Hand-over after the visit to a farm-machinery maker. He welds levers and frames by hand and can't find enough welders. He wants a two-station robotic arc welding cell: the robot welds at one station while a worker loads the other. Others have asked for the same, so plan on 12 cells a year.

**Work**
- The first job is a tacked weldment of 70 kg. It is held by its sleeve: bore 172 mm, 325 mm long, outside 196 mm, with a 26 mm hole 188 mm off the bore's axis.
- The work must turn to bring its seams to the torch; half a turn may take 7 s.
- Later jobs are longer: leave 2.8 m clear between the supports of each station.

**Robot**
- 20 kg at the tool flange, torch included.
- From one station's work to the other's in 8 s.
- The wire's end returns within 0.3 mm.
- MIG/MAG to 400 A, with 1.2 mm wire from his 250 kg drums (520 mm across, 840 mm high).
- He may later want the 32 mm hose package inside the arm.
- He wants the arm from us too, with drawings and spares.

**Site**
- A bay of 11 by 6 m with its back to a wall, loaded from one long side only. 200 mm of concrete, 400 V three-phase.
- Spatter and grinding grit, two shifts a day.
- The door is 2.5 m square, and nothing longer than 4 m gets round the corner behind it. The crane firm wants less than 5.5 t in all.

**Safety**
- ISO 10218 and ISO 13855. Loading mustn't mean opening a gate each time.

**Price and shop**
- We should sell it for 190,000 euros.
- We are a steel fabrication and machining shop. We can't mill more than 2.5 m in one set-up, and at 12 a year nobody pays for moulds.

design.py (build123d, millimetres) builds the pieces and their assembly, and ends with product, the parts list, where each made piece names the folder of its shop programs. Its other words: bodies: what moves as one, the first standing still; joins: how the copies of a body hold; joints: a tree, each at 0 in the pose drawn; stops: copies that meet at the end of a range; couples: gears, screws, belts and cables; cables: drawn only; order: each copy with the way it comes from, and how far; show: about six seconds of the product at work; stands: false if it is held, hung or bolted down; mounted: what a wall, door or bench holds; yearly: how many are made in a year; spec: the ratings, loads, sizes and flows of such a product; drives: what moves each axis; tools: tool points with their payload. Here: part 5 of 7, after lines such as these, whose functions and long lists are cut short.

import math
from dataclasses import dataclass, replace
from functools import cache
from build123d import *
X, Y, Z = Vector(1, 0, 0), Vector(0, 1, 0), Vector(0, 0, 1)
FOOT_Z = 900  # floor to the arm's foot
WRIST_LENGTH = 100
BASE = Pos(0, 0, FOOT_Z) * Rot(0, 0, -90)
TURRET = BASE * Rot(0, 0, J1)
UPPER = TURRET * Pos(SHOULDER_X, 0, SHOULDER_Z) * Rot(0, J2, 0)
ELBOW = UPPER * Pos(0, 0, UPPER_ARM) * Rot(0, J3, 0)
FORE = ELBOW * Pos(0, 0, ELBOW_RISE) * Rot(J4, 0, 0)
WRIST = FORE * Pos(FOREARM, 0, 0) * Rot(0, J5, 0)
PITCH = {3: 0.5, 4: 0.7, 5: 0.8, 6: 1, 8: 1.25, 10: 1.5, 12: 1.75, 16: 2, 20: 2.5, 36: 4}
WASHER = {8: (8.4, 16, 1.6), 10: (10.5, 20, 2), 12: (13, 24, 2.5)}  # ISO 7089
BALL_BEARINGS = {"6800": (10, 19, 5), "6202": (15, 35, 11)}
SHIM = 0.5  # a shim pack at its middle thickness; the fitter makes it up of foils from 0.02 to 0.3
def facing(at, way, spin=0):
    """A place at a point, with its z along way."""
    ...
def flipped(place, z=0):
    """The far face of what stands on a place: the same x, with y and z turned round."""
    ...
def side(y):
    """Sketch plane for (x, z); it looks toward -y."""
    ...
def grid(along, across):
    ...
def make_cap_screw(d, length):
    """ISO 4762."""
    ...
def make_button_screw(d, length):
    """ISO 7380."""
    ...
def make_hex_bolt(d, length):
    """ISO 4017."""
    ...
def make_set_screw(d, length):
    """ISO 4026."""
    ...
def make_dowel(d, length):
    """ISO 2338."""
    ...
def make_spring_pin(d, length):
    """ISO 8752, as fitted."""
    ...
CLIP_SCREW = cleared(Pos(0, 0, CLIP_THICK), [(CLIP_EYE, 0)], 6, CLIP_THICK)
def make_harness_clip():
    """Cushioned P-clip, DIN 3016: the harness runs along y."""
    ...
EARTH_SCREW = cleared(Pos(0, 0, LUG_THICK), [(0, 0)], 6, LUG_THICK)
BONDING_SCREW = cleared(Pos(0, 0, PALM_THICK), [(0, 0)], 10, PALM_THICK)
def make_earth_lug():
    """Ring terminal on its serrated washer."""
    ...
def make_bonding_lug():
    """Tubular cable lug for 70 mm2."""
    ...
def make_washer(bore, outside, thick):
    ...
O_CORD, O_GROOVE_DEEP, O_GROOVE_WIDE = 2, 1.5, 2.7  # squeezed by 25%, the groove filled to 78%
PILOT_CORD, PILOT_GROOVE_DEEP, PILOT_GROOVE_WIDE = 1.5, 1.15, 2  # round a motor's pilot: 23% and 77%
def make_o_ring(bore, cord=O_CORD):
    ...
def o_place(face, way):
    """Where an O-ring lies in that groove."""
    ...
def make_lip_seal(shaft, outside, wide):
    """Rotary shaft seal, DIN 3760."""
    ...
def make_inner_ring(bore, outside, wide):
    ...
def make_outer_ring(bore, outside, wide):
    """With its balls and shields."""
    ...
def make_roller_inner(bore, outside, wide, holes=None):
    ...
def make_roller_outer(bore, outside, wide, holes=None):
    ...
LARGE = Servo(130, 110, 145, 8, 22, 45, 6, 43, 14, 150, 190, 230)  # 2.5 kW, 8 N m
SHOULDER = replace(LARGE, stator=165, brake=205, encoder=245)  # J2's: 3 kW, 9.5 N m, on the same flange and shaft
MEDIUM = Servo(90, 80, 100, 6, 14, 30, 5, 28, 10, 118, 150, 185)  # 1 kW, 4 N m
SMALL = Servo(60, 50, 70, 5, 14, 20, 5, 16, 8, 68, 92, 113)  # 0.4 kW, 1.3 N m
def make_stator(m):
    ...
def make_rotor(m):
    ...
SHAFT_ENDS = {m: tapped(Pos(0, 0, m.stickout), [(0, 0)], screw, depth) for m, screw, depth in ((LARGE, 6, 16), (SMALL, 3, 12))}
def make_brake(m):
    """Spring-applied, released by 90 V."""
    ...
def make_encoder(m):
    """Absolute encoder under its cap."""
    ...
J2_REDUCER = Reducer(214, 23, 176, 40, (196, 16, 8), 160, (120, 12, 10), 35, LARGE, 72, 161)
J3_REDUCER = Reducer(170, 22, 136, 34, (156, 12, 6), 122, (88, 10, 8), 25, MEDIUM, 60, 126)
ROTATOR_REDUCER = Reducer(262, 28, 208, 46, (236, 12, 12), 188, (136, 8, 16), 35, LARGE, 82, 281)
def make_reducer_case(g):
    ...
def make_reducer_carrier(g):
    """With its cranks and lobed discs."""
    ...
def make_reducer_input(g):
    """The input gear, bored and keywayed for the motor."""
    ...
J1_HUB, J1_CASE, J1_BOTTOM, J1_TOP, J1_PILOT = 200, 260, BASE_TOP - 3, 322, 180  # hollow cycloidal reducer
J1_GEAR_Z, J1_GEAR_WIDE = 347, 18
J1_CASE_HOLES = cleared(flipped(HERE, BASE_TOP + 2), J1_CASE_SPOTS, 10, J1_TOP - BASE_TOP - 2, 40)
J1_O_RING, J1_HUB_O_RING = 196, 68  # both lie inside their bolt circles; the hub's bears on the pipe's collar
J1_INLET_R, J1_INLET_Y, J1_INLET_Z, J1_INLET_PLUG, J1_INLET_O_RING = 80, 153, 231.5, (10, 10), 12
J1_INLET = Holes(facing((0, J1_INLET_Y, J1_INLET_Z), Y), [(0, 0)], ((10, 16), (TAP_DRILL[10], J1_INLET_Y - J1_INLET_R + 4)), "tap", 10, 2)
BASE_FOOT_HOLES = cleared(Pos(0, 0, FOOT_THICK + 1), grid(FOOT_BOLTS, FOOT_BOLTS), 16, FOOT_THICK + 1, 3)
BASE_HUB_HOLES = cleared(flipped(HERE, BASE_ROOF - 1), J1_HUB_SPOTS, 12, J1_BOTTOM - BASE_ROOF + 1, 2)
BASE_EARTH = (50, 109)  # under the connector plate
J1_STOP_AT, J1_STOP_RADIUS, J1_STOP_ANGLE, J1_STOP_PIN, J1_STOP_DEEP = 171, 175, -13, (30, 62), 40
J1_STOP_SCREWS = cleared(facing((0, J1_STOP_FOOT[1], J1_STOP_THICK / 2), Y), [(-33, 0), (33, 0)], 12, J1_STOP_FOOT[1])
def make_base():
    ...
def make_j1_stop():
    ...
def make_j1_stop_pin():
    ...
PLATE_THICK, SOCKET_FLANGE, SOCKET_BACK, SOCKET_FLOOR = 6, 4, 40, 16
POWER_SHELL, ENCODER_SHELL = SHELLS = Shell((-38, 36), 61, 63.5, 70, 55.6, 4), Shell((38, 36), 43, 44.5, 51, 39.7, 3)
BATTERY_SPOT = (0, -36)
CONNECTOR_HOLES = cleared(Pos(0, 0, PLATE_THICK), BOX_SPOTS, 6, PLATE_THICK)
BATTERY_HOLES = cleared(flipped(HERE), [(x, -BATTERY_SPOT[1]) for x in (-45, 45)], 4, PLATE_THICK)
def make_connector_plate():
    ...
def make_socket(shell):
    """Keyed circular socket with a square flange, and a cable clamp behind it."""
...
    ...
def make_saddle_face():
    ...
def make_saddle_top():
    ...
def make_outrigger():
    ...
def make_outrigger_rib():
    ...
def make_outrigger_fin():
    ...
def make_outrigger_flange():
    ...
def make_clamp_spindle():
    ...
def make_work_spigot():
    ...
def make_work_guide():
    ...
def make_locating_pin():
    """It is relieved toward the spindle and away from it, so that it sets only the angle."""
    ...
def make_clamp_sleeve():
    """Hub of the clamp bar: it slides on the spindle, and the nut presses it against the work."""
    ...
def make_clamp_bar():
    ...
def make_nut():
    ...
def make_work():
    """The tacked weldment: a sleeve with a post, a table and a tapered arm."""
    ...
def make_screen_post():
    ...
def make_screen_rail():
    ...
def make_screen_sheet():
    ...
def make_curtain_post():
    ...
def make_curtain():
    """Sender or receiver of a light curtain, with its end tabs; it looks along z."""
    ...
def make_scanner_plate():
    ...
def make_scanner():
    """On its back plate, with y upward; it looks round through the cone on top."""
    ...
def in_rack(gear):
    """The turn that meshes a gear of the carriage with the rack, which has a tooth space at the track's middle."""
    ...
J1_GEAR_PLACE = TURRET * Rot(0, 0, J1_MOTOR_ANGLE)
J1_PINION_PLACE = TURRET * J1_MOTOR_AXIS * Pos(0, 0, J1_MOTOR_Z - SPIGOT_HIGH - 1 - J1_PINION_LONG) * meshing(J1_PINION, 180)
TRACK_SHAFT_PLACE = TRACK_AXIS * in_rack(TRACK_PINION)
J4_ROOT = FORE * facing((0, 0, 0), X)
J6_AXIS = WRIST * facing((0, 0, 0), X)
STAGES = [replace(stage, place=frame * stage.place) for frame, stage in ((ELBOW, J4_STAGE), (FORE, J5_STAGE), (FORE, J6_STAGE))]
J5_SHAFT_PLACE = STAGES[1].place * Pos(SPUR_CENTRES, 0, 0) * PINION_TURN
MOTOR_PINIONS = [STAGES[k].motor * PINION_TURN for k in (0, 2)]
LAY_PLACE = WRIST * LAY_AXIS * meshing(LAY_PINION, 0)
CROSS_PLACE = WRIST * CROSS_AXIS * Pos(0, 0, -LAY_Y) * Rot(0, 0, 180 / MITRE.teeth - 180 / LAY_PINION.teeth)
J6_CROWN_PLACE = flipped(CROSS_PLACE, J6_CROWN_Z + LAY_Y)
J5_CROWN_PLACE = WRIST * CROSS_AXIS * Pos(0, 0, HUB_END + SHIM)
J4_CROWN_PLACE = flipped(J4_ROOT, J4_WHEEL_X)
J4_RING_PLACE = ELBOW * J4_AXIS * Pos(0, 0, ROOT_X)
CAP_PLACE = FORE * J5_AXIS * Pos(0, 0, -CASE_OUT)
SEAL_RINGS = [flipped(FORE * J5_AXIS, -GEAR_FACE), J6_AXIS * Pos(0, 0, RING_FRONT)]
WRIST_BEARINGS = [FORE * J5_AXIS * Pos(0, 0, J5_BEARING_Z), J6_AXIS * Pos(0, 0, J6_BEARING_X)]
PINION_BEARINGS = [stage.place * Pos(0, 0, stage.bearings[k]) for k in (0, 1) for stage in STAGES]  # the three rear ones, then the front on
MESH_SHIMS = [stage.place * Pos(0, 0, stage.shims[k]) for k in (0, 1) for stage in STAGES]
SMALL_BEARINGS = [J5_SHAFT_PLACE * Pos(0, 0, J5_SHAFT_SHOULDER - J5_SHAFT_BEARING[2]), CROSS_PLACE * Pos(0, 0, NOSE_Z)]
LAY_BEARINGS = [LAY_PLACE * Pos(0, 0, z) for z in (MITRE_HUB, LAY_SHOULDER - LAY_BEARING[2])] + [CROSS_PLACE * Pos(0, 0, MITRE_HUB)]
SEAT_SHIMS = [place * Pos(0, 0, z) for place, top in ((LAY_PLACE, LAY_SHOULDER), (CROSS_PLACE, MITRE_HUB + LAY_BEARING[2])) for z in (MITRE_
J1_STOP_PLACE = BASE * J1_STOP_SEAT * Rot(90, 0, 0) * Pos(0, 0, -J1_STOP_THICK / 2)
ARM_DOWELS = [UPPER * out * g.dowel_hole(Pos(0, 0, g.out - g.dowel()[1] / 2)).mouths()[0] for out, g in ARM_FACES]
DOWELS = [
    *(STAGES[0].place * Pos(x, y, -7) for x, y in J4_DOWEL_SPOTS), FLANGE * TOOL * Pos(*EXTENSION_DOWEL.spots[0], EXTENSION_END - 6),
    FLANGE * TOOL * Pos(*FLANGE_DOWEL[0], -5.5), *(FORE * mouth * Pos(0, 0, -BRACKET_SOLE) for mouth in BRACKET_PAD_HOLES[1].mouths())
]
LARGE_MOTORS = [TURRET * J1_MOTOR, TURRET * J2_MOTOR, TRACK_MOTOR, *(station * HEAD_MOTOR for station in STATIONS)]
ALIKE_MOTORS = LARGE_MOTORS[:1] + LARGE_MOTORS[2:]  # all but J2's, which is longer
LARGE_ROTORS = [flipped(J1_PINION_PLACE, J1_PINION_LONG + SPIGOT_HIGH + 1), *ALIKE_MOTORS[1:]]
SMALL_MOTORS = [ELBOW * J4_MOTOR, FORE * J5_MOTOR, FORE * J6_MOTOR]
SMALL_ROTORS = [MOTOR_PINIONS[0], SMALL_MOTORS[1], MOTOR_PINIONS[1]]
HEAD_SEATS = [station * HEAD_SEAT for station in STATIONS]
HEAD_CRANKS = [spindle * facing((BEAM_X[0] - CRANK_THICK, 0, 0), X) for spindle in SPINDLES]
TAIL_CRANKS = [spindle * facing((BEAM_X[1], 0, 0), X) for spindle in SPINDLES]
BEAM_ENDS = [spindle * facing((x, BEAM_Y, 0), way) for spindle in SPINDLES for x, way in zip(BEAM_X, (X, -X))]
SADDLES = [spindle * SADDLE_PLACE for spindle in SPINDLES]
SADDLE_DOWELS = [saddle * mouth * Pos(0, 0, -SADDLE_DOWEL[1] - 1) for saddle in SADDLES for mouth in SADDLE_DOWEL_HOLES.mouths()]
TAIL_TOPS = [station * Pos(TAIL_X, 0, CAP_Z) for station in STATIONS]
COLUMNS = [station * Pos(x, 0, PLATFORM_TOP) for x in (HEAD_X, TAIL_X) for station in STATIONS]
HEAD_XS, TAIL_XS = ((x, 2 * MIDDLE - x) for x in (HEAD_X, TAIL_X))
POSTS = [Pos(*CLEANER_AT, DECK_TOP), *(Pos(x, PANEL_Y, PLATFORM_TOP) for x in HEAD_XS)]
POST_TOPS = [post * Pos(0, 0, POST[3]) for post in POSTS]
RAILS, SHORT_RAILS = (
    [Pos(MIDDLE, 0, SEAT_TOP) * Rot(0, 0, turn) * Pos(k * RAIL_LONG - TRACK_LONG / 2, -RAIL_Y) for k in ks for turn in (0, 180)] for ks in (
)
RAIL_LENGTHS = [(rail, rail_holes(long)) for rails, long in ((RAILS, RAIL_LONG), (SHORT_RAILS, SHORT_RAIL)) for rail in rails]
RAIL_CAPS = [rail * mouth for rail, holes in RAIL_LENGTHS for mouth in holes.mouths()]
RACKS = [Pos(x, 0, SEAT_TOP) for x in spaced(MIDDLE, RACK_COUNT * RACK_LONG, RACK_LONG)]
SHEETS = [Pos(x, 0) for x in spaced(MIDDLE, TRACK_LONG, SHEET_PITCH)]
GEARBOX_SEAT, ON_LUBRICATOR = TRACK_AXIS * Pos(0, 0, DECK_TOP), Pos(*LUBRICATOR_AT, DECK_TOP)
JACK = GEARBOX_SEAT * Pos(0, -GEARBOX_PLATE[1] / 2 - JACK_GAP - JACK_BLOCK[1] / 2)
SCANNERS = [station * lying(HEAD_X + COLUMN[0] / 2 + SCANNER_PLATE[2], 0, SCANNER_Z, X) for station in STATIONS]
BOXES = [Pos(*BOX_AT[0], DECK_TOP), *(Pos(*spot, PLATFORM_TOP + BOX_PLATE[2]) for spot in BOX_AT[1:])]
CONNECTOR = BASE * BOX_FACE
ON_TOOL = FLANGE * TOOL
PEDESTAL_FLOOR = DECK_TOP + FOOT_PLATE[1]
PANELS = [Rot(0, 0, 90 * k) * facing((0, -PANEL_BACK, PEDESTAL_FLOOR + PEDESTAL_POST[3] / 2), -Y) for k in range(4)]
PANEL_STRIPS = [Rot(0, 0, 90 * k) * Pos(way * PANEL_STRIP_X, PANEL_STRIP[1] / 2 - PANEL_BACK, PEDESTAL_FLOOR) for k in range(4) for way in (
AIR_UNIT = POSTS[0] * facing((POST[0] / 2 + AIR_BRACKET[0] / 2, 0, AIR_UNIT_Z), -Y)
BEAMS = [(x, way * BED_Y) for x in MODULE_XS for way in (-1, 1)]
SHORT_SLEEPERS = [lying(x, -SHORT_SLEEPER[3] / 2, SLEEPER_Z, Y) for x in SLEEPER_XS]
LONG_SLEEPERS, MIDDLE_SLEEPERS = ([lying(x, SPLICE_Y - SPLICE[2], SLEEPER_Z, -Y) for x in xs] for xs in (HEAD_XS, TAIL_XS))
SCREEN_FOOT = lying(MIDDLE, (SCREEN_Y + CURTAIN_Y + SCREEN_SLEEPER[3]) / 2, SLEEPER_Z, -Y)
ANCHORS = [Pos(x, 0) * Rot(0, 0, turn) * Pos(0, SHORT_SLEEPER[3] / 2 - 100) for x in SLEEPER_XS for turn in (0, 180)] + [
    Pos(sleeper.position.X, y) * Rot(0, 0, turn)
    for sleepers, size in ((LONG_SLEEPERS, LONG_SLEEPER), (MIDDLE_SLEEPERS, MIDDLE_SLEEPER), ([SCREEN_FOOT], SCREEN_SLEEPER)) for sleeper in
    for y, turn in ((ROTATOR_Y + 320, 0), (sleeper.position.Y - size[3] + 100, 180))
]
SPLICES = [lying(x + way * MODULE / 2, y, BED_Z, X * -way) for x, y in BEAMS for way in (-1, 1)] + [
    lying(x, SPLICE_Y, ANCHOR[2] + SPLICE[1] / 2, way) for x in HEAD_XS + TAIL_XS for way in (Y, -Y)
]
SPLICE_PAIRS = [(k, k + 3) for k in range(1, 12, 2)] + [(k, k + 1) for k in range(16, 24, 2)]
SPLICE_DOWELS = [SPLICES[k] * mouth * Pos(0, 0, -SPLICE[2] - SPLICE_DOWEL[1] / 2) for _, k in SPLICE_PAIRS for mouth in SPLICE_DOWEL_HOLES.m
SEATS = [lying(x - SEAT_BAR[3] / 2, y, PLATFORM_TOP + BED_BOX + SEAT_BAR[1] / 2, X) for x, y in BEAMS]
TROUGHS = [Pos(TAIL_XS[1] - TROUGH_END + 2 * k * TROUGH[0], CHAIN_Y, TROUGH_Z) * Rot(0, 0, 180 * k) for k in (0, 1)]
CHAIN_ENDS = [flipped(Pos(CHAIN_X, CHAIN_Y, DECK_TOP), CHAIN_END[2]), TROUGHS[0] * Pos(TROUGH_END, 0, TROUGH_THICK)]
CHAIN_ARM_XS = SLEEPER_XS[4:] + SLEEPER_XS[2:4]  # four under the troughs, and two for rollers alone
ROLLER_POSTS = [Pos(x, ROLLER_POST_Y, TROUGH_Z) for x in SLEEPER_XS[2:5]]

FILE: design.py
ROLLER_AXLES = [post * ROLLER_POST_THREAD.place for post in ROLLER_POSTS]
ROLLERS = [axle * Pos(0, 0, ROLLER_COLLAR[1] + 0.05) for axle in ROLLER_AXLES]
SCREEN_YS = [SCREEN_Y - k * SCREEN_BAY for k in (0, 1)]
CURTAIN_POSTS = [Pos(x, CURTAIN_Y, PLATFORM_TOP) for x in (*HEAD_XS, MIDDLE)]
CURTAINS = [CURTAIN_POSTS[k] * CURTAIN_FACES[way] for k, way in ((0, 1), (1, -1), (2, -1), (2, 1))]  # the senders, then the receivers
WORK_SEATS = [saddle * Pos(0, 0, WORK_FACE) for saddle in SADDLES]
BONDING_LUGS = [
    lug for work, crank in zip(WORK_SEATS, TAIL_CRANKS)
    for lug in (work * Pos(0, 0, -OUTRIGGER_FLANGE[1]) * FLANGE_BOND.mouths()[0] * Rot(0, 0, 70), flipped(crank * Pos(*TAIL_CRANK_BOND.spots[0])))
]
SOCKETS = [CONNECTOR * Pos(*shell.spot) for shell in SHELLS]
CLIPS = [TURRET * TURRET_CLIP, ELBOW * ELBOW_CLIP]
EARTH_LUGS = [BOXES[0] * Pos(*EARTH_SPOTS[0]) * Rot(0, 0, 90), BOXES[1] * Pos(*EARTH_SPOTS[1]), CONNECTOR * Pos(*BASE_EARTH)]
IN_PILOT_STEP = Pos(0, 0, PILOT_GROOVE_DEEP - PILOT_CORD / 2)


def on(body, frame, *patterns):
    return [(body, frame * head) for holes in patterns for head in holes.heads()]


def each(bodies, frames, holes):
    return [screw for body, frame in zip(bodies, frames) for screw in on(body, frame, holes)]


FIXED, ROTATORS = ["platform"] * 4, ["rotator 1", "rotator 2"]
CAP, BUTTON, HEX, SET = "ISO4762", "ISO7380", "ISO4017", "ISO4026"
# Cap screws are 12.9, button screws 10.9 and bolts 8.8. All but the levelling and earth screws take medium threadlocker; the grease plugs take thread sealant.
SCREWS = {  # standard, size, length, and for each copy its body and place
    "Levelling screw": (HEX, 12, LEVELLING_LONG, each(["platform"] * len(ANCHORS), ANCHORS, LEVELLING_HOLES)),
    "Splice bolt": (HEX, 20, 40, [screw for pair in SPLICE_PAIRS for k in pair for screw in on("platform", SPLICES[k], SPLICE_SCREW)]),
    "Chain screw": (CAP, 5, 25, each(["carriage", "platform"], CHAIN_ENDS, CHAIN_SCREWS)),
    "Curtain screw": (CAP, 4, 8, each(FIXED, CURTAINS, CURTAIN_SCREWS)),
    "Scanner screw": (CAP, 5, 12, each(FIXED, SCANNERS, SCANNER_SCREWS)),
    "Track guard screw": (CAP, 5, 10, [screw for g in (RAIL_GUARD, RACK_HOOD, RACK_GUARD) for screw in each(["platform"] * len(SHEETS), SHEETS, g.holes())]),
    "Rail screw": (CAP, 8, 30, [screw for rail, holes in RAIL_LENGTHS for screw in on("platform", rail, holes)]),
    "Rack screw": (CAP, 8, 35, on("platform", Pos(0, 0, SEAT_TOP), RACK_SCREWS)),
    "Guide screw": (CAP, 8, 20, on("carriage", Pos(0, 0, DECK_Z), DECK_GUIDE_SCREWS)),
    "Gearbox screw": (CAP, 8, 25, on("carriage", TRACK_AXIS, GEARBOX_SCREWS)),
    "Slot screw": (CAP, 10, 30, on("carriage", GEARBOX_SEAT, SLOT_SCREWS)),
    "Jack screw": (SET, *JACK_SCREW, on("carriage", JACK, JACK_THREAD)),
    "Lubricator screw": (CAP, 6, 12, on("carriage", ON_LUBRICATOR, LUBRICATOR_SCREWS)),
    "Track pinion screw": (CAP, 10, 20, [("track pinion", flipped(TRACK_AXIS, TRACK_PINION_Z - 3))]),
    "Pedestal bolt": (HEX, 16, 35, on("carriage", Pos(0, 0, DECK_TOP), FOOT_PLATE_HOLES)),
    "Panel screw": (CAP, 6, 16, each(["carriage"] * 4, PANELS, PANEL_SCREWS)),
    "Air unit screw": (CAP, 4, 10, on("carriage", AIR_UNIT, AIR_UNIT_SCREWS)),
    "Welder screw": (CAP, 8, 35, on("carriage", Pos(0, 0, DECK_Z), DECK_WELDER_SCREWS)),
    "Post screw": (CAP, 8, 20, each(["carriage", *FIXED], POST_TOPS, POST_SCREWS)),
    "Box screw": (CAP, 6, 12, each(["carriage", *FIXED], BOXES, TERMINAL_SCREWS)),
    "Foot screw": (CAP, 16, 40, on("carriage", BASE, BASE_FOOT_HOLES)),
    "Connector screw": (CAP, 6, 16, on("carriage", CONNECTOR, CONNECTOR_HOLES)),
    "Socket screw": (CAP, POWER_SHELL.screw, 10, on("carriage", SOCKETS[0], POWER_SHELL.screws())),
    "Encoder socket screw": (CAP, ENCODER_SHELL.screw, 10, on("carriage", SOCKETS[1], ENCODER_SHELL.screws())),
    "J1 stop screw": (CAP, 12, 35, on("carriage", J1_STOP_PLACE, J1_STOP_SCREWS)),
    "Stop screw": (CAP, 12, 30, on("turret", TURRET * J2_STOP_SEAT, J2_STOP_SCREWS)),
    "J1 inlet plug": (SET, *J1_INLET_PLUG, on("carriage", BASE, J1_INLET)),
    "Stop pin screw": (SET, *PIN_LOCK, on("turret", TURRET, PIN_LOCK_HOLE)),
    "Earth screw": (CAP, 6, 10, each(["carriage", "platform", "carriage"], EARTH_LUGS, EARTH_SCREW)),
    "Clip screw": (CAP, 6, 12, each(["turret", "elbow"], CLIPS, CLIP_SCREW)),
    "Battery screw": (CAP, 4, 16, on("carriage", CONNECTOR, BATTERY_HOLES)),
    "J1 hub screw": (CAP, 12, 40, on("carriage", BASE, BASE_HUB_HOLES)),
    "J1 case screw": (CAP, 10, 50, on("turret", TURRET, J1_CASE_HOLES)),
    "Centre gear screw": (CAP, 5, 20, on("J1 centre gear", J1_GEAR_PLACE * Pos(0, 0, J1_GEAR_Z), CENTRE_GEAR_HOLES)),
    "J1 pinion screw": (CAP, 6, 16, [("J1 rotor", flipped(J1_PINION_PLACE, -3))]),
    "Large motor screw": (CAP, 8, 30, each(["turret", "turret", "carriage", *FIXED], LARGE_MOTORS, LARGE.holes())),
    "J2 case screw": (CAP, 8, 30, on("turret", TURRET * J2_SEAT, J2_REDUCER.case_holes())),
    "J2 output screw": (CAP, 10, 45, on("upper arm", UPPER, ARM_FOOT_HOLES)),
    "Turret cover screw": (CAP, 5, 12, on("turret", TURRET, *COVER_HOLES)),
    "Block screw": (CAP, 6, 35, each(["upper arm"] * 2, [UPPER * pad for pad in PAD_PLACES], BLOCK_HOLES)),
    "Shield screw": (CAP, 4, 8, on("upper arm", UPPER, *SHIELD_HOLES)),
    "J3 output screw": (CAP, 8, 40, on("upper arm", UPPER, ARM_HEAD_HOLES)),
    "J3 case screw": (CAP, 6, 25, on("elbow", ELBOW * J3_SEAT, J3_REDUCER.case_holes())),
    "J3 motor screw": (CAP, 6, 20, on("elbow", ELBOW * J3_MOTOR, MEDIUM.holes())),
    "Elbow cover screw": (CAP, 5, 16, on("elbow", ELBOW, ELBOW_COVER_HOLES)),
    "Grease plug": (
        HEX, 6, PLUG_LENGTH,
        on("turret", TURRET, J1_OUTLET, J2_INLET) + on("elbow", ELBOW, J3_INLET, *J4_PORTS) + on("forearm", CAP_PLACE, CAP_PORTS) + on("upper arm", UPPER, *ARM_OUTLETS)
    ),
    "J4 plate screw": (CAP, 5, 40, on("elbow", STAGES[0].place, J4_PLATE_SCREWS)),
    "J4 ring screw": (CAP, 5, 45, on("elbow", J4_RING_PLACE, J4_RING_SCREWS)),
    "J4 hub screw": (CAP, 5, 45, on("forearm", J4_ROOT, J4_HUB_SCREWS)),
    "J4 wheel screw": (CAP, 4, 16, on("forearm", J4_CROWN_PLACE, J4_CROWN.holes)),
    "Small motor screw": (CAP, 5, 16, each(["elbow", "forearm", "forearm"], SMALL_MOTORS, SMALL.holes())),
    "Pinion screw": (CAP, 3, 25, each(["J4 rotor", "J6 rotor"], MOTOR_PINIONS, PINION_SCREW)),
    "Bracket screw": (CAP, 5, 16, on("forearm", FORE, BRACKET_SCREWS)),
    "Lid screw": (CAP, 4, 16, on("forearm", FORE, LID_HOLES)),
    "Seam screw": (CAP, 4, 70, on("forearm", FORE, SEAM_SCREWS, INNER_SCREWS)),
    "Plate screw": (CAP, 4, 40, on("forearm", FORE, PLATE_SCREWS)),
    "Cap screw": (CAP, 4, 10, on("forearm", CAP_PLACE, CAP_SCREWS)),
    "Seal ring screw": (CAP, 3, 8, each(["forearm", "wrist"], SEAL_RINGS, SEAL_RING_SCREWS)),
    "J5 wheel screw": (BUTTON, 4, 12, on("wrist", J5_CROWN_PLACE, J5_CROWN.holes)),  # the low heads pass under the J6 pinion's teeth
    "J6 wheel screw": (CAP, 3, 10, on("J6 cross shaft", J6_CROWN_PLACE, J6_CROWN.holes)),
    "Wrist ring screw": (CAP, 4, 25, on("wrist", WRIST, RING_SCREWS)),
    "Adapter screw": (CAP, 4, 16, on("flange", ON_TOOL, ADAPTER_SCREWS)),
    "Extension screw": (CAP, 4, 20, on("flange", ON_TOOL, EXTENSION_SCREWS)),
    "Guard screw": (CAP, 12, 40, on("flange", ON_TOOL, EXTENSION_BORE)),
    "Holder screw": (CAP, 6, 20, on("flange", ON_TOOL * HOLDER, HOLDER_SCREWS, CLAMP_SCREW)),
    "Feeder bracket screw": (CAP, 8, 20, on("elbow", ELBOW, FEEDER_LEG_HOLES)),
    "Feeder screw": (CAP, 6, 16, on("elbow", ELBOW, FEEDER_BED_HOLES)),
    "Rotator case screw": (CAP, 12, 35, each(FIXED, HEAD_SEATS, ROTATOR_REDUCER.case_holes())),
    "Crank screw": (CAP, 16, 130, each(ROTATORS, HEAD_CRANKS, HEAD_CRANK_SCREWS)),
    "Beam bolt": (HEX, 16, 40, each(sorted(ROTATORS * 2), BEAM_ENDS, END_SCREWS)),
    "Plummer bolt": (HEX, 20, 60, each(FIXED, TAIL_TOPS, PLUMMER_SCREWS)),
    "Insert set screw": (SET, *LOCK_SCREW, [screw for body, top in zip(ROTATORS, TAIL_TOPS) for screw in on(body, top, *LOCK_HOLES)]),
    "Brush screw": (CAP, 8, 30, each(FIXED, TAIL_TOPS, BRUSH_SCREWS)),
    "Saddle bolt": (HEX, 12, 30, each(ROTATORS, SADDLES, SADDLE_SCREWS)),
    "Bonding screw": (CAP, 10, 20, each(sorted(ROTATORS * 2), BONDING_LUGS, BONDING_SCREW)),
}


def screws(name):
    standard, size, length, copies = SCREWS[name]
    screw = {CAP: make_cap_screw, BUTTON: make_button_screw, HEX: make_hex_bolt, SET: make_set_screw}[standard](size, length)
    return [place * screw for _, place in copies]


def washers(screw):
    _, size, _, copies = SCREWS[screw]
    return [place * Pos(0, 0, -WASHER[size][2]) * make_washer(*WASHER[size]) for _, place in copies]


def at(places, piece):
    return [place * piece for place in places]


if __name__ == "__main__":
    assembly = Compound(children=[
        *at(ANCHORS, make_anchor_plate()),  # Anchor plate
        *at(LONG_SLEEPERS, make_long_sleeper()),  # Long sleeper
        *at(MIDDLE_SLEEPERS, make_middle_sleeper()),  # Middle sleeper
        SCREEN_FOOT * make_screen_sleeper(),  # Screen sleeper-1
        *at(SHORT_SLEEPERS, make_short_sleeper()),  # Short sleeper
        *at([lying(x - BED_BEAM[3] / 2, y, BED_Z, X) for x, y in BEAMS], make_bed_beam()),  # Bed beam
        *at(SPLICES, make_splice_plate()),  # Splice plate
        *at(SPLICE_DOWELS, make_dowel(*SPLICE_DOWEL)),  # Splice dowel
        *at(SEATS[::2], make_rail_seat()),  # Rail seat
        *at(SEATS[1::2], make_rack_seat()),  # Rack seat
        *at(RAILS, make_rail(RAIL_LONG)),  # Rail
        *at(SHORT_RAILS, make_rail(SHORT_RAIL)),  # Short rail
        *at(RACKS, make_rack()),  # Rack
        *at(RAIL_CAPS, make_rail_cap()),  # Rail cap
        *at(SHEETS, make_rail_guard()),  # Rail guard
        *at(SHEETS, make_rack_guard()),  # Rack guard
        *at(SHEETS, make_rack_hood()),  # Rack hood
        *at(STOPS, make_stop_plate()),  # Stop plate
        *at([stop * Pos(*STOP_THREAD.spots[0]) for stop in STOPS], make_buffer()),  # Buffer
        *at([lying(x, CHAIN_ARM_Y, TROUGH_Z - CHAIN_ARM[1] / 2, Y) for x in CHAIN_ARM_XS], make_chain_arm()),  # Chain arm
        *at(TROUGHS, make_chain_trough()),  # Chain trough

        *at(CHAIN_ENDS, make_chain_end()),  # Chain end
        *at(ROLLER_POSTS, make_roller_post()),  # Roller post
        *at(ROLLER_AXLES, make_roller_axle()),  # Chain roller axle
        *at(ROLLERS, make_chain_roller()),  # Chain roller
        *at([Pos(MIDDLE, y, PLATFORM_TOP) for y in SCREEN_YS], make_screen_post()),  # Screen post
        *at([lying(MIDDLE, y - SCREEN_BOX / 2, z, -Y) for y in SCREEN_YS for z in (PLATFORM_TOP + 120, ROTATOR_Z, SCREEN_HIGH - SCREEN_BOX / 2)], make_screen_rail()),  # Screen rail
        *at([lying(MIDDLE - SCREEN_BOX / 2, y - SCREEN_BAY / 2, SCREEN_HIGH - 20 - SCREEN_SHEET[1] / 2, -X) for y in SCREEN_YS], make_screen_sheet()),  # Screen sheet
        *at(CURTAIN_POSTS, make_curtain_post()),  # Curtain post
        *at(CURTAINS[:2], make_curtain()),  # Curtain sender
        *at(CURTAINS[2:], make_curtain()),  # Curtain receiver
        *at([place * Pos(0, 0, -SCANNER_PLATE[2]) for place in SCANNERS], make_scanner_plate()),  # Scanner plate
        *at(SCANNERS, make_scanner()),  # Scanner
        *at(POSTS, make_post()),  # Post
        *at(POST_TOPS, make_post_plate()),  # Post plate
        *at([top * Pos(0, 0, POST_PLATE[1]) for top in POST_TOPS[1:]], make_panel()),  # Operator panel
        *at([Pos(*spot, PLATFORM_TOP) for spot in BOX_AT[1:]], make_box_plate()),  # Box plate
        *at(BOXES[:2], make_terminal_box()),  # Terminal box
        BOXES[2] * make_terminal_box(),  # Return switch-1
        *at(EARTH_LUGS, make_earth_lug()),  # Earth lug

        *at([Pos(x, y, SEAT_TOP) for x, y in GUIDES], make_guide_block()),  # Guide block
        Pos(0, 0, DECK_Z) * make_deck(),  # Deck-1
        Pos(0, 0, DECK_Z - STRIKER[3]) * make_striker(),  # Striker-1
        Pos(CHAIN_X, DRIVER_Y, DECK_TOP) * make_chain_driver(),  # Chain driver-1
        *at([Pos(*DRUM_AT, DECK_TOP) * Rot(0, 0, 45 + 90 * k) * Pos(0, CHOCK_RADIUS + CHOCK[1] / 2) for k in range(4)], make_drum_chock()),  # Drum chock
        GEARBOX_SEAT * make_gearbox_plate(),  # Gearbox plate-1
        *washers("Slot screw"),  # Slot washer
        JACK * make_jack_block(),  # Jack block-1
        ON_LUBRICATOR * make_lubricator(),  # Lubricator-1
        Pos(*FELT_AT) * make_felt_axle(),  # Felt pinion axle-1
        Pos(*FELT_AT, TRACK_PINION_Z + 0.05) * in_rack(FELT_PINION) * make_felt_pinion(),  # Felt pinion-1
        TRACK_AXIS * make_gearbox_case(),  # Gearbox case-1
        TRACK_SHAFT_PLACE * make_gearbox_output(),  # Gearbox output-1
        TRACK_AXIS * Rot(0, 0, 45) * make_gearbox_input(),  # Gearbox input-1
        TRACK_SHAFT_PLACE * Pos(0, 0, TRACK_PINION_Z) * make_track_pinion(),  # Track pinion-1
        TRACK_AXIS * Pos(0, 0, TRACK_PINION_Z - 3) * make_washer(10.5, 40, 3),  # Track pinion washer-1
        Pos(0, 0, DECK_TOP) * make_pedestal_foot(),  # Pedestal foot-1
        *at([Pos(x, y, PEDESTAL_FLOOR) for x, y in grid(PEDESTAL - POST_BOX, PEDESTAL - POST_BOX)], make_pedestal_post()),  # Pedestal post
        *at(PANEL_STRIPS, make_pedestal_strip()),  # Pedestal strip
        *at(PANELS, make_pedestal_panel()),  # Pedestal panel
        Pos(0, 0, FOOT_Z - TOP_PLATE[1]) * make_pedestal_top(),  # Pedestal top-1
        Pos(*DRUM_AT, DECK_TOP) * make_wire_drum(),  # Wire drum-1
        Pos(*DRUM_AT, DECK_TOP + DRUM_HIGH) * make_drum_hood(),  # Drum hood-1
        Pos(*DRUM_AT, DECK_TOP + DRUM_HIGH) * Rot(0, 0, LEVER_ANGLE) * make_hood_ring(),  # Hood ring-1
        Pos(*WELDER_AT, DECK_TOP) * make_welder(),  # Welder-1
        POST_TOPS[0] * Pos(0, 0, POST_PLATE[1]) * make_cleaner(),  # Torch cleaner-1
        AIR_UNIT * Pos(0, 0, -AIR_BRACKET[2]) * make_air_bracket(),  # Air bracket-1
        AIR_UNIT * make_air_unit(),  # Air unit-1

        BASE * make_base(),  # Base-1
        CONNECTOR * make_connector_plate(),  # Connector plate-1
        SOCKETS[0] * make_socket(POWER_SHELL),  # Socket-1
        SOCKETS[1] * make_socket(ENCODER_SHELL),  # Encoder socket-1
        J1_STOP_PLACE * make_j1_stop(),  # J1 stop-1
        CONNECTOR * Pos(*BATTERY_SPOT, PLATE_THICK) * make_battery_box(),  # Battery box-1
        BASE * make_cable_pipe(),  # Cable pipe-1
        BASE * make_j1_hub(),  # J1 reducer hub-1
        TURRET * make_j1_case(),  # J1 reducer case-1
        J1_GEAR_PLACE * make_j1_sleeve(),  # J1 reducer input-1
        o_place(BASE * Pos(0, 0, J1_BOTTOM), 1) * make_o_ring(J1_HUB_O_RING),  # J1 hub O-ring-1
        o_place(BASE * Pos(0, J1_INLET_R, J1_BOTTOM), 1) * make_o_ring(J1_INLET_O_RING),  # J1 inlet O-ring-1
        o_place(TURRET * Pos(0, 0, J1_TOP), -1) * make_o_ring(J1_O_RING),  # J1 case O-ring-1
        J1_GEAR_PLACE * Pos(0, 0, J1_GEAR_Z) * make_centre_gear(),  # Centre gear-1
        J1_PINION_PLACE * make_j1_pinion(),  # J1 pinion-1
        J1_PINION_PLACE * Pos(0, 0, -3) * make_washer(6.4, 30, 3),  # J1 pinion washer-1
        flipped(TURRET, J1_TOP + 47 + J1_SEAL[2]) * make_lip_seal(*J1_SEAL),  # J1 seal-1
        LARGE_MOTORS[0] * IN_PILOT_STEP * make_o_ring(LARGE.spigot, PILOT_CORD),  # J1 motor O-ring-1
        TURRET * make_turret(),  # Turret-1
        TURRET * J1_STOP_HOLE.mouths()[0] * Pos(0, 0, -J1_STOP_DEEP) * make_j1_stop_pin(),  # J1 stop pin-1
        TURRET * J2_STOP_SEAT * make_j2_stop(),  # J2 stop-1
        *at(CLIPS, make_harness_clip()),  # Harness clip
        TURRET * make_turret_cover(),  # Turret cover-1
        TURRET * EYE * Pos(0, 0, -2) * Rot(0, 0, 20) * make_eyebolt(),  # Eyebolt-1
        *at(ALIKE_MOTORS, make_stator(LARGE)),  # Large stator
        *at(LARGE_ROTORS, make_rotor(LARGE)),  # Large rotor
        *at(ALIKE_MOTORS, make_brake(LARGE)),  # Large brake
        *at(ALIKE_MOTORS, make_encoder(LARGE)),  # Large encoder
        LARGE_MOTORS[1] * make_stator(SHOULDER),  # Shoulder stator-1
        LARGE_MOTORS[1] * make_rotor(SHOULDER),  # Shoulder rotor-1
        LARGE_MOTORS[1] * make_brake(SHOULDER),  # Shoulder brake-1
        LARGE_MOTORS[1] * make_encoder(SHOULDER),  # Shoulder encoder-1

        TURRET * J2_SEAT * make_reducer_case(J2_REDUCER),  # J2 reducer case-1
        UPPER * J2_OUT * make_reducer_carrier(J2_REDUCER),  # J2 reducer carrier-1
        TURRET * J2_SEAT * Rot(0, 0, 90) * make_reducer_input(J2_REDUCER),  # J2 reducer input-1
        o_place(TURRET * J2_SEAT, 1) * make_o_ring(J2_REDUCER.spigot + 2),  # J2 O-ring-1
        o_place(UPPER * J2_OUT * Pos(0, 0, J2_REDUCER.out), -1) * make_o_ring(J2_REDUCER.out_o_ring),  # J2 output O-ring-1
        TURRET * J2_SEAT * Pos(0, 0, -J2_REDUCER.deep - 2 - J2_SEAL[2]) * make_lip_seal(*J2_SEAL),  # J2 seal-1
        UPPER * make_upper_arm(),  # Upper arm-1
        ARM_DOWELS[0] * make_dowel(*J2_REDUCER.dowel()),  # J2 dowel-1
        ARM_DOWELS[1] * make_dowel(*J3_REDUCER.dowel()),  # J3 dowel-1
        *washers("J2 output screw"),  # J2 output washer
        *washers("J3 output screw"),  # J3 output washer
        *at([UPPER * pad for pad in PAD_PLACES], make_harness_block()),  # Harness block
        UPPER * make_harness_shield(),  # Harness shield-1

        ELBOW * J3_SEAT * make_reducer_case(J3_REDUCER),  # J3 reducer case-1
        UPPER * J3_OUT * make_reducer_carrier(J3_REDUCER),  # J3 reducer carrier-1
        ELBOW * J3_SEAT * Rot(0, 0, 90) * make_reducer_input(J3_REDUCER),  # J3 reducer input-1
        o_place(ELBOW * J3_SEAT, 1) * make_o_ring(J3_REDUCER.spigot + 2),  # J3 O-ring-1
        o_place(UPPER * J3_OUT * Pos(0, 0, J3_REDUCER.out), -1) * make_o_ring(J3_REDUCER.out_o_ring),  # J3 output O-ring-1
        ELBOW * J3_SEAT * Pos(0, 0, -J3_REDUCER.deep - 2 - J3_SEAL[2]) * make_lip_seal(*J3_SEAL),  # J3 seal-1
        ELBOW * J3_MOTOR * make_stator(MEDIUM),  # Medium stator-1
        ELBOW * J3_MOTOR * make_rotor(MEDIUM),  # Medium rotor-1
        ELBOW * J3_MOTOR * make_brake(MEDIUM),  # Medium brake-1
        ELBOW * J3_MOTOR * make_encoder(MEDIUM),  # Medium encoder-1
        ELBOW * make_elbow(),  # Elbow housing-1
        ELBOW * make_elbow_cover(),  # Elbow cover-1
        ELBOW * make_feeder_bracket(),  # Feeder bracket-1
        ELBOW * FEEDER_SEAT * make_feeder(),  # Wire feeder-1

        *at(SMALL_MOTORS, make_stator(SMALL)),  # Small stator
        *at(SMALL_ROTORS, make_rotor(SMALL)),  # Small rotor
        *at(SMALL_MOTORS, make_brake(SMALL)),  # Small brake
        *at(SMALL_MOTORS, make_encoder(SMALL)),  # Small encoder
        *at(MOTOR_PINIONS, make_motor_pinion()),  # Motor pinion
        *at([stage.place for stage in STAGES], make_spur_wheel()),  # Spur wheel
        *at([motor * IN_PILOT_STEP for motor in SMALL_MOTORS[::2]], make_o_ring(SMALL.spigot, PILOT_CORD)),  # Small motor O-ring
        *at([motor * Pos(0, 0, MOTOR_SEAL_Z) for motor in SMALL_MOTORS[::2]], make_lip_seal(*MOTOR_SEAL)),  # Motor seal
        *at(PINION_BEARINGS, make_inner_ring(*PINION_BEARING)),  # 7202 inner
        *at(PINION_BEARINGS, make_outer_ring(*PINION_BEARING)),  # 7202 outer
        *at(MESH_SHIMS, make_washer(*MESH_SHIM)),  # Mesh shim
        STAGES[0].place * make_j4_spacer(),  # J4 spacer-1
        *at([stage.place for stage in STAGES[1:]], make_wrist_spacer()),  # Wrist spacer
        STAGES[0].place * make_j4_preload_sleeve(),  # J4 preload sleeve-1
        *at([stage.place for stage in STAGES[1:]], make_wrist_preload_sleeve()),  # Wrist preload sleeve
        *at([stage.place * Pos(0, 0, SPUR_Z - LOCK_NUT[1]) for stage in STAGES], make_lock_nut()),  # Lock nut
        STAGES[0].place * make_hypoid_pinion(J4_STAGE),  # J4 hypoid pinion-1
        STAGES[1].place * make_hypoid_pinion(J5_STAGE),  # J5 hypoid pinion-1
        STAGES[2].place * make_hypoid_pinion(J6_STAGE),  # J6 hypoid pinion-1
        J4_CROWN_PLACE * make_crown(J4_CROWN),  # J4 hypoid wheel-1
        J5_CROWN_PLACE * make_crown(J5_CROWN),  # J5 hypoid wheel-1
        J6_CROWN_PLACE * make_crown(J6_CROWN),  # J6 hypoid wheel-1
        J4_CROWN_PLACE * Pos(0, 0, -SHIM) * make_j4_wheel_shim(),  # J4 wheel shim-1
        J5_CROWN_PLACE * Pos(0, 0, -SHIM) * make_j5_wheel_shim(),  # J5 wheel shim-1
        J6_CROWN_PLACE * Pos(0, 0, J6_CROWN.web) * make_j6_wheel_shim(),  # J6 wheel shim-1
        STAGES[0].place * make_j4_plate(),  # J4 plate-1
        *at(DOWELS, make_dowel(4, 12)),  # Dowel
        *at([J5_CROWN_PLACE * Pos(x, y, -9) for x, y in J5_CROWN.dowels], make_dowel(4, 12)),  # Wheel dowel
        J4_ROOT * Pos(0, 0, J4_BEARING_X) * make_roller_inner(*J4_BEARING, J4_INNER),  # J4 bearing inner-1
        ELBOW * J4_AXIS * Pos(0, 0, J4_BEARING_X) * make_roller_outer(*J4_BEARING, J4_OUTER),  # J4 bearing outer-1
        J4_ROOT * make_j4_hub(),  # J4 hub-1
        J4_RING_PLACE * make_j4_ring(),  # J4 ring-1
        J4_ROOT * Pos(0, 0, J4_SPIGOT_X - O_GROOVE_DEEP / 2) * make_o_ring(J4_HUB_O_RING),  # J4 hub O-ring-1
        J4_RING_PLACE * Pos(0, 0, O_GROOVE_WIDE / 2) * make_o_ring(J4_RING_O_RING),  # J4 ring O-ring-1
        flipped(J4_RING_PLACE, J4_RING_THICK - 4) * make_lip_seal(*J4_FRONT_SEAL),  # J4 front seal-1
        ELBOW * J4_AXIS * Pos(0, 0, HEAD_BACK) * make_lip_seal(*J4_REAR_SEAL),  # J4 rear seal-1

        FORE * make_forearm(),  # Forearm-1
        J4_ROOT * make_j4_sleeve(),  # J4 sleeve-1
        FORE * make_lid(),  # Forearm lid-1
        FORE * make_j5_bracket(),  # J5 bracket-1
        FORE * J5_MOTOR * Pos(*GROMMET_AT) * make_grommet(),  # Grommet-1
        FORE * J5_MOTOR * Pos(0, 0, COUPLING[0] - BRACKET_X) * make_coupling(),  # Coupling-1
        J5_SHAFT_PLACE * make_j5_shaft(),  # J5 shaft-1
        *at(SMALL_BEARINGS, make_inner_ring(*BALL_BEARINGS["6800"])),  # 6800 inner
        *at(SMALL_BEARINGS, make_outer_ring(*BALL_BEARINGS["6800"])),  # 6800 outer
        STAGES[1].motor * make_lip_seal(*J5_SHAFT_SEAL),  # J5 shaft seal-1
        FORE * make_wrist_plate(),  # Wrist plate-1
        *at([FORE * facing((x - 6, y, z), X) for x in (SEAM, PLATE_FACE) for y, z in SEAM_DOWELS], make_dowel(4, 12)),  # Seam dowel
        FORE * make_gear_case(),  # Gear case-1
        CAP_PLACE * make_j5_cap(),  # J5 cap-1
        o_place(CAP_PLACE, 1) * make_o_ring(CAP_O_RING),  # Cap O-ring-1
        *at(WRIST_BEARINGS, make_roller_inner(*WRIST_BEARING)),  # Wrist bearing inner
        *at(WRIST_BEARINGS, make_roller_outer(*WRIST_BEARING)),  # Wrist bearing outer
        *at(SEAL_RINGS, make_seal_ring()),  # Seal ring
        *at([ring * Pos(0, 0, -RING_O_STEP[1] / 2) for ring in SEAL_RINGS], make_o_ring(WRIST_BEARING[1], RING_CORD)),  # Seal ring O-ring
        *at([flipped(ring, RING_THICK) for ring in SEAL_RINGS], make_lip_seal(*WRIST_SEAL)),  # Wrist seal
        WRIST * make_wrist_hub(),  # Wrist hub-1
        WRIST * CROSS_AXIS * make_j5_sleeve(),  # J5 sleeve-1
        WRIST * make_wrist_ring(),  # Wrist ring-1
        *at([WRIST * facing((HUB_FRONT - 6, y, z), X) for y, z in RING_DOWELS], make_dowel(3, 12)),  # Ring dowel
        LAY_PLACE * make_lay_shaft(),  # Lay shaft-1
        LAY_PLACE * make_lay_spacer(),  # Lay spacer-1
        CROSS_PLACE * make_cross_shaft(),  # Cross shaft-1

        *at([LAY_PLACE, CROSS_PLACE], make_mitre_gear()),  # Mitre gear
        *at([place * Pos(0, 0, MITRE_HUB - MITRE_SHIM[2]) for place in (LAY_PLACE, CROSS_PLACE)], make_washer(*MITRE_SHIM)),  # Mitre shim
        *at(SEAT_SHIMS, make_washer(*SEAT_SHIM)),  # Seat shim
        *at([place * facing((-SPRING_PIN[1] / 2, 0, MITRE_PIN), X) for place in (LAY_PLACE, CROSS_PLACE)], make_spring_pin(*SPRING_PIN)),  # Mitre pin
        *at(LAY_BEARINGS, make_inner_ring(*LAY_BEARING)),  # 6202 inner
        *at(LAY_BEARINGS, make_outer_ring(*LAY_BEARING)),  # 6202 outer
        J6_AXIS * Pos(0, 0, REAR_SEAL_X) * make_lip_seal(*J6_REAR_SEAL),  # J6 rear seal-1
        J6_AXIS * Rot(0, 0, 180) * make_flange_gear(),  # Flange gear-1
        ON_TOOL * Pos(0, 0, -WRIST_LENGTH) * make_tool_flange(),  # Tool flange-1

        ON_TOOL * make_adapter(),  # Adapter-1
        ON_TOOL * make_extension(),  # Extension-1
        ON_TOOL * make_guard(),  # Collision guard-1
        ON_TOOL * HOLDER * make_torch_holder(),  # Torch holder-1
        ON_TOOL * TORCH * make_torch(),  # Torch-1
        ON_TOOL * TORCH * make_torch_neck(),  # Torch neck-1

        *at(COLUMNS + [column * Pos(0, 0, COLUMN[3] + COLUMN_PLATE[2]) for column in COLUMNS[:2]], make_column_plate()),  # Column plate
        *at([column * Pos(0, 0, COLUMN_PLATE[2]) for column in COLUMNS], make_column()),  # Column
        *at([top * Pos(0, 0, -COLUMN_PLATE[2]) for top in TAIL_TOPS], make_tail_cap()),  # Tail cap
        *at([place * Pos(0, 0, -HEAD_PLATE_THICK) for place in HEAD_SEATS], make_head_plate()),  # Head plate
        *at([station * facing((HEAD_SEAT_X - HEAD_PLATE_THICK, way * GUSSET_Y + GUSSET[2] / 2, CAP_Z), -Y) for station in STATIONS for way in (-1, 1)], make_gusset()),  # Gusset
        *at(HEAD_SEATS, make_reducer_case(ROTATOR_REDUCER)),  # Rotator reducer case
        *at(HEAD_SEATS, make_reducer_carrier(ROTATOR_REDUCER)),  # Rotator reducer carrier
        *at(HEAD_SEATS, make_reducer_input(ROTATOR_REDUCER)),  # Rotator reducer input
        *at([top * lying(PLUMMER_X, -PACKER[3] / 2, PACKER[1] / 2, Y) for top in TAIL_TOPS], make_packer()),  # Packer
        *at(TAIL_TOPS, make_plummer_shim()),  # Plummer shim
        *at(TAIL_TOPS, make_plummer_housing()),  # Plummer housing
        *at(TAIL_TOPS, make_plummer_insert()),  # Plummer insert
        *at(TAIL_TOPS, make_earth_brush()),  # Earth brush
        *at([crank * Pos(0, 0, -HEAD_HUB_LONG) for crank in HEAD_CRANKS], make_head_hub()),  # Head hub
        *at(HEAD_CRANKS, make_head_crank()),  # Head crank
        *at(TAIL_CRANKS, make_tail_crank()),  # Tail crank
        *at(TAIL_CRANKS, make_journal()),  # Journal
        *at(BEAM_ENDS, make_beam_end()),  # Beam end
        *at([spindle * lying(BEAM_X[0] + END_THICK, BEAM_Y, 0, X) for spindle in SPINDLES], make_fixture_beam()),  # Fixture beam
        *at([spindle * lying(BEAM_X[0] + END_THICK, BEAM_FACE + STRIP[0] / 2, z, X) for spindle in SPINDLES for z in (ROW, -ROW)], make_hole_strip()),  # Hole strip
        *at(SADDLES, make_saddle_face()),  # Saddle face
        *at(SADDLE_DOWELS, make_dowel(*SADDLE_DOWEL)),  # Saddle dowel
        *washers("Saddle bolt"),  # Saddle washer
        *at([spindle * Pos(SADDLE_X, BEAM_FACE + SADDLE_TOP[1] / 2, BEAM_BOX[1] / 2) for spindle in SPINDLES], make_saddle_top()),  # Saddle top
        *at([saddle * Pos(0, 0, SADDLE[2]) for saddle in SADDLES], make_outrigger()),  # Outrigger
        *at([saddle * Rot(0, 0, turn) * side(RIB_THICK / 2).location for saddle in SADDLES for turn in (0, 180)], make_outrigger_rib()),  # Outrigger rib
        *at([saddle * Rot(0, 0, 90) * side(FIN_THICK / 2).location for saddle in SADDLES], make_outrigger_fin()),  # Outrigger fin
        *at([work * Pos(0, 0, -OUTRIGGER_FLANGE[1]) for work in WORK_SEATS], make_outrigger_flange()),  # Outrigger flange
        *at(WORK_SEATS, make_clamp_spindle()),  # Clamp spindle
        *at(WORK_SEATS, make_work_spigot()),  # Work spigot
        *at([work * Pos(0, 0, WORK_GUIDE_Z) for work in WORK_SEATS], make_work_guide()),  # Work guide
        *at([work * Pos(*LEVER_AT) * LEVER_WAY for work in WORK_SEATS], make_locating_pin()),  # Locating pin
        *at(BONDING_LUGS, make_bonding_lug()),  # Bonding lug
        *at(WORK_SEATS, make_work()),  # Work
        *at([work * Pos(0, 0, WORK_LONG) for work in WORK_SEATS], make_clamp_bar()),  # Clamp bar
        *at([work * Pos(0, 0, WORK_LONG + CLAMP_BAR[2]) for work in WORK_SEATS], make_clamp_sleeve()),  # Clamp sleeve
        *at([work * Pos(0, 0, WORK_LONG + CLAMP_BAR[2] + SLEEVE_LONG) for work in WORK_SEATS], make_nut()),  # Clamp nut

        *screws("Levelling screw"),  # Levelling screw
        *screws("Splice bolt"),  # Splice bolt
        *screws("Chain screw"),  # Chain screw
        *screws("Curtain screw"),  # Curtain screw
        *screws("Scanner screw"),  # Scanner screw
        *screws("Track guard screw"),  # Track guard screw
        *screws("Rail screw"),  # Rail screw
        *screws("Rack screw"),  # Rack screw
        *screws("Guide screw"),  # Guide screw
        *screws("Gearbox screw"),  # Gearbox screw
        *screws("Slot screw"),  # Slot screw
        *screws("Jack screw"),  # Jack screw
        *screws("Lubricator screw"),  # Lubricator screw
        *screws("Track pinion screw"),  # Track pinion screw
        *screws("Pedestal bolt"),  # Pedestal bolt
        *screws("Panel screw"),  # Panel screw
        *screws("Air unit screw"),  # Air unit screw
        *screws("Welder screw"),  # Welder screw
        *screws("Post screw"),  # Post screw
        *screws("Box screw"),  # Box screw
        *screws("Foot screw"),  # Foot screw
        *screws("Connector screw"),  # Connector screw
        *screws("Socket screw"),  # Socket screw
        *screws("Encoder socket screw"),  # Encoder socket screw
        *screws("J1 stop screw"),  # J1 stop screw
        *screws("J1 inlet plug"),  # J1 inlet plug
        *screws("Stop screw"),  # Stop screw
        *screws("Stop pin screw"),  # Stop pin screw
        *screws("Earth screw"),  # Earth screw
        *screws("Clip screw"),  # Clip screw
        *screws("Battery screw"),  # Battery screw
        *screws("J1 hub screw"),  # J1 hub screw
        *screws("J1 case screw"),  # J1 case screw
        *screws("Centre gear screw"),  # Centre gear screw
        *screws("J1 pinion screw"),  # J1 pinion screw
        *screws("Large motor screw"),  # Large motor screw
        *screws("J2 case screw"),  # J2 case screw
        *screws("J2 output screw"),  # J2 output screw
        *screws("Turret cover screw"),  # Turret cover screw
        *screws("Block screw"),  # Block screw
        *screws("Shield screw"),  # Shield screw
        *screws("J3 output screw"),  # J3 output screw
        *screws("J3 case screw"),  # J3 case screw
        *screws("J3 motor screw"),  # J3 motor screw
        *screws("Elbow cover screw"),  # Elbow cover screw
        *screws("Grease plug"),  # Grease plug
        *screws("J4 plate screw"),  # J4 plate screw
        *screws("J4 ring screw"),  # J4 ring screw
        *screws("J4 hub screw"),  # J4 hub screw
        *screws("J4 wheel screw"),  # J4 wheel screw
        *screws("Small motor screw"),  # Small motor screw
        *screws("Pinion screw"),  # Pinion screw
        *screws("Bracket screw"),  # Bracket screw
        *screws("Lid screw"),  # Lid screw
        *screws("Seam screw"),  # Seam screw
        *screws("Plate screw"),  # Plate screw
        *screws("Cap screw"),  # Cap screw
        *screws("Seal ring screw"),  # Seal ring screw
        *screws("J5 wheel screw"),  # J5 wheel screw
        *screws("J6 wheel screw"),  # J6 wheel screw
        *screws("Wrist ring screw"),  # Wrist ring screw
        *screws("Adapter screw"),  # Adapter screw
        *screws("Extension screw"),  # Extension screw
        *screws("Guard screw"),  # Guard screw
        *screws("Holder screw"),  # Holder screw
        *screws("Feeder bracket screw"),  # Feeder bracket screw
        *screws("Feeder screw"),  # Feeder screw
        *screws("Rotator case screw"),  # Rotator case screw
        *screws("Crank screw"),  # Crank screw
        *screws("Beam bolt"),  # Beam bolt
        *screws("Plummer bolt"),  # Plummer bolt
        *screws("Insert set screw"),  # Insert set screw
        *screws("Brush screw"),  # Brush screw
        *screws("Saddle bolt"),  # Saddle bolt
        *screws("Bonding screw"),  # Bonding screw
    ])


# ================================================================ product
def point(frame, *xyz):
    return [round(c, 3) for c in (frame * Pos(*xyz)).position] if xyz else [round(c, 3) for c in frame.position]


def way_of(frame, way=Z):
    return [round(c, 6) for c in (frame * Pos(Vector(way))).position - frame.position]


def some(name, *numbers):
    return [f"{name}-{k}" for k in numbers]


def first(name, count):
    return some(name, *range(1, count + 1))


def ones(*names, k=1):
    return [f"{name}-{k}" for name in names]


def threads(*patterns):
    return [
        {"male": False, "d": h.screw, "pitch": PITCH[h.screw], "from": point(mouth), "to": point(mouth, 0, 0, -h.steps[0][1])}
        for h in patterns for mouth in h.mouths()
    ]


def thread(d, z0, z1, male=True, pitch=None):
    return [{"male": male, "d": d, "pitch": pitch or PITCH[d], "from": [0, 0, z0], "to": [0, 0, z1]}]


def made(material, finish, *names, **more):
    return {name: {"folder": name.lower().replace(" ", "_"), "material": material, "finish": finish, **more} for name in names}


def bought(what, finish, grams, material="steel", **more):
    return {"bought": what, "finish": finish, "material": material, "grams": grams, **more}


def servo(size, what, grams, **rotor):
    return {
        f"{size} stator": bought(what, "black paint", round(0.55 * grams)),
        f"{size} rotor": bought(what, "steel", round(0.22 * grams), **rotor),
        f"{size} brake": bought(what, "black paint", round(0.18 * grams)),
        f"{size} encoder": bought(what, "#c8201c plastic", round(0.05 * grams), "PBT-GF30"),
    }


def reducer(axis, g, what, grams, share, **case):
    return {
        f"{axis} reducer case": bought(what, "blackened steel", round(share * grams), **case),
        f"{axis} reducer carrier": bought(what, "steel", round((0.975 - share) * grams), threads=threads(g.out_holes())),
        f"{axis} reducer input": bought(what, "steel", round(0.025 * grams)),
    }


def hypoid(axis, ratio, wheel, pinion):
    what = f"{axis} hypoid reducer set, lapped, case-hardened, {ratio}:1"
    return {
        f"{axis} hypoid wheel": bought(what, "steel", wheel),
        f"{axis} hypoid pinion": bought(what, "steel", pinion, threads=thread(SPUR_BORE, SPUR_Z, PINION_TAIL, pitch=LOCK_NUT[2])),
    }


def lip_seal(size, grams):
    return bought("rotary shaft seal {}x{}x{} DIN 3760".format(*size), "black rubber", grams, "rubber NBR")


YELLOW, GREY, DARK, BLUE = "#e6c21e paint", "#848b8c paint", "#3f4140 paint", "#27468c paint"
STEEL, ALLOY, CAST_ALLOY, GEAR_STEEL = "mild steel S235", "aluminium 6061-T6", "aluminium A356", "case-hardening steel 16MnCr5"
J1_UNIT, TRACK_UNIT = "hollow cycloidal reducer size 100, 36.75:1, 980 N m", "planetary gearbox with 130 flange, 16:1"
FELT_UNIT = "felt lubricating pinion module 3, 18 teeth, on a hollow axle with M10 thread"
ROLLER_UNIT = "flanged support roller 80 x 126 for a steel energy chain, on sealed bearings and a stub axle with M16 thread"
J4_UNIT, WRIST_UNIT, PLUMMER_UNIT = "crossed roller bearing RU124", "crossed roller bearing CRBH 6013", "self-aligning plummer block bearing UCP218"
PIECES = {
    **made("cast iron", "#4b4d4b paint", "Base"),
    **made("cast iron", YELLOW, "Turret"),
    **made(CAST_ALLOY, YELLOW, "Upper arm", "Elbow housing", "Forearm"),
    **made(ALLOY, YELLOW, "Wrist plate", "Gear case", "J5 cap", "Wrist hub", "J4 ring", "J4 plate", "Harness block"),
    **made("PA12", YELLOW, "Turret cover", "Elbow cover", "Forearm lid"),
    **made("steel DC01", YELLOW, "Harness shield"),
    **made("steel DC01", "steel", "J4 wheel shim", "J5 wheel shim", "J6 wheel shim"),
    **made(ALLOY, "aluminium", "J5 bracket", "Extension", "Torch holder", "Lay spacer"),
    **made(STEEL, "steel", "J4 spacer", "Wrist spacer", "J4 preload sleeve", "Wrist preload sleeve", "Hole strip", "Outrigger flange", "Work spigot", "Work guide"),
    **made(ALLOY, "#26282c paint", "Seal ring", "Wrist ring"),
    **made("phenolic laminate", "#33302c plastic", "Adapter"),
    **made(GEAR_STEEL, "steel", "Centre gear", "J1 pinion", "Motor pinion", "Spur wheel", "J5 shaft", "Lay shaft", "Flange gear", "Track pinion"),
    **made("alloy steel 42CrMo4", "blackened steel", "J4 hub", "Cross shaft", "Tool flange", "Cable pipe", "J1 stop pin"),
    **made(GEAR_STEEL, "steel", "J4 sleeve", "J5 sleeve", "Locating pin"),
    **made("structural steel S355", "blackened steel", "J1 stop", "J2 stop"),
    **made(STEEL, DARK, "Connector plate", "Feeder bracket", "Pedestal panel", "Clamp bar", "Clamp sleeve"),
    **made(STEEL, "steel", "Clamp spindle", threads=thread(SPINDLE_D, *SPINDLE_THREAD[::-1])),
    **made(
        STEEL, GREY, "Anchor plate", "Long sleeper", "Short sleeper", "Bed beam", "Rail seat", "Rack seat", "Deck", "Pedestal foot", "Pedestal post",
        "Pedestal strip", "Pedestal top", "Box plate", "Middle sleeper", "Splice plate", "Chain arm", "Chain trough"
    ),
    **made(STEEL, GREY, "Stop plate", "Striker", "Drum chock", "Packer", "Screen sleeper", "Scanner plate", "Jack block", "Chain driver", "Roller post"),
    **made(STEEL, "blackened steel", "Gearbox plate"),
    **made("steel DC01", GREY, "Rail guard", "Rack guard", "Rack hood"),
    **made(STEEL, GREY, "Column", "Column plate", "Tail cap", "Head plate", "Gusset", "Head hub", "Head crank", "Tail crank", "Journal"),
    **made(STEEL, GREY, "Fixture beam", "Beam end", "Saddle face", "Saddle top", "Outrigger", "Outrigger rib", "Outrigger fin"),
    **made(STEEL, BLUE, "Air bracket", "Post", "Post plate", "Screen post", "Screen rail", "Screen sheet", "Curtain post"),
    **servo("Large", "AC servo motor 2.5 kW 200 V, 8 N m, with thermal protector, 90 V brake and absolute encoder", 11000, threads=threads(SHAFT_ENDS[LARGE])),
    **servo("Shoulder", "AC servo motor 3 kW 200 V, 9.5 N m, with thermal protector, 90 V brake and absolute encoder", 12500),
    **servo("Medium", "AC servo motor 1 kW 200 V, 4 N m, with thermal protector, 90 V brake and absolute encoder", 5200),
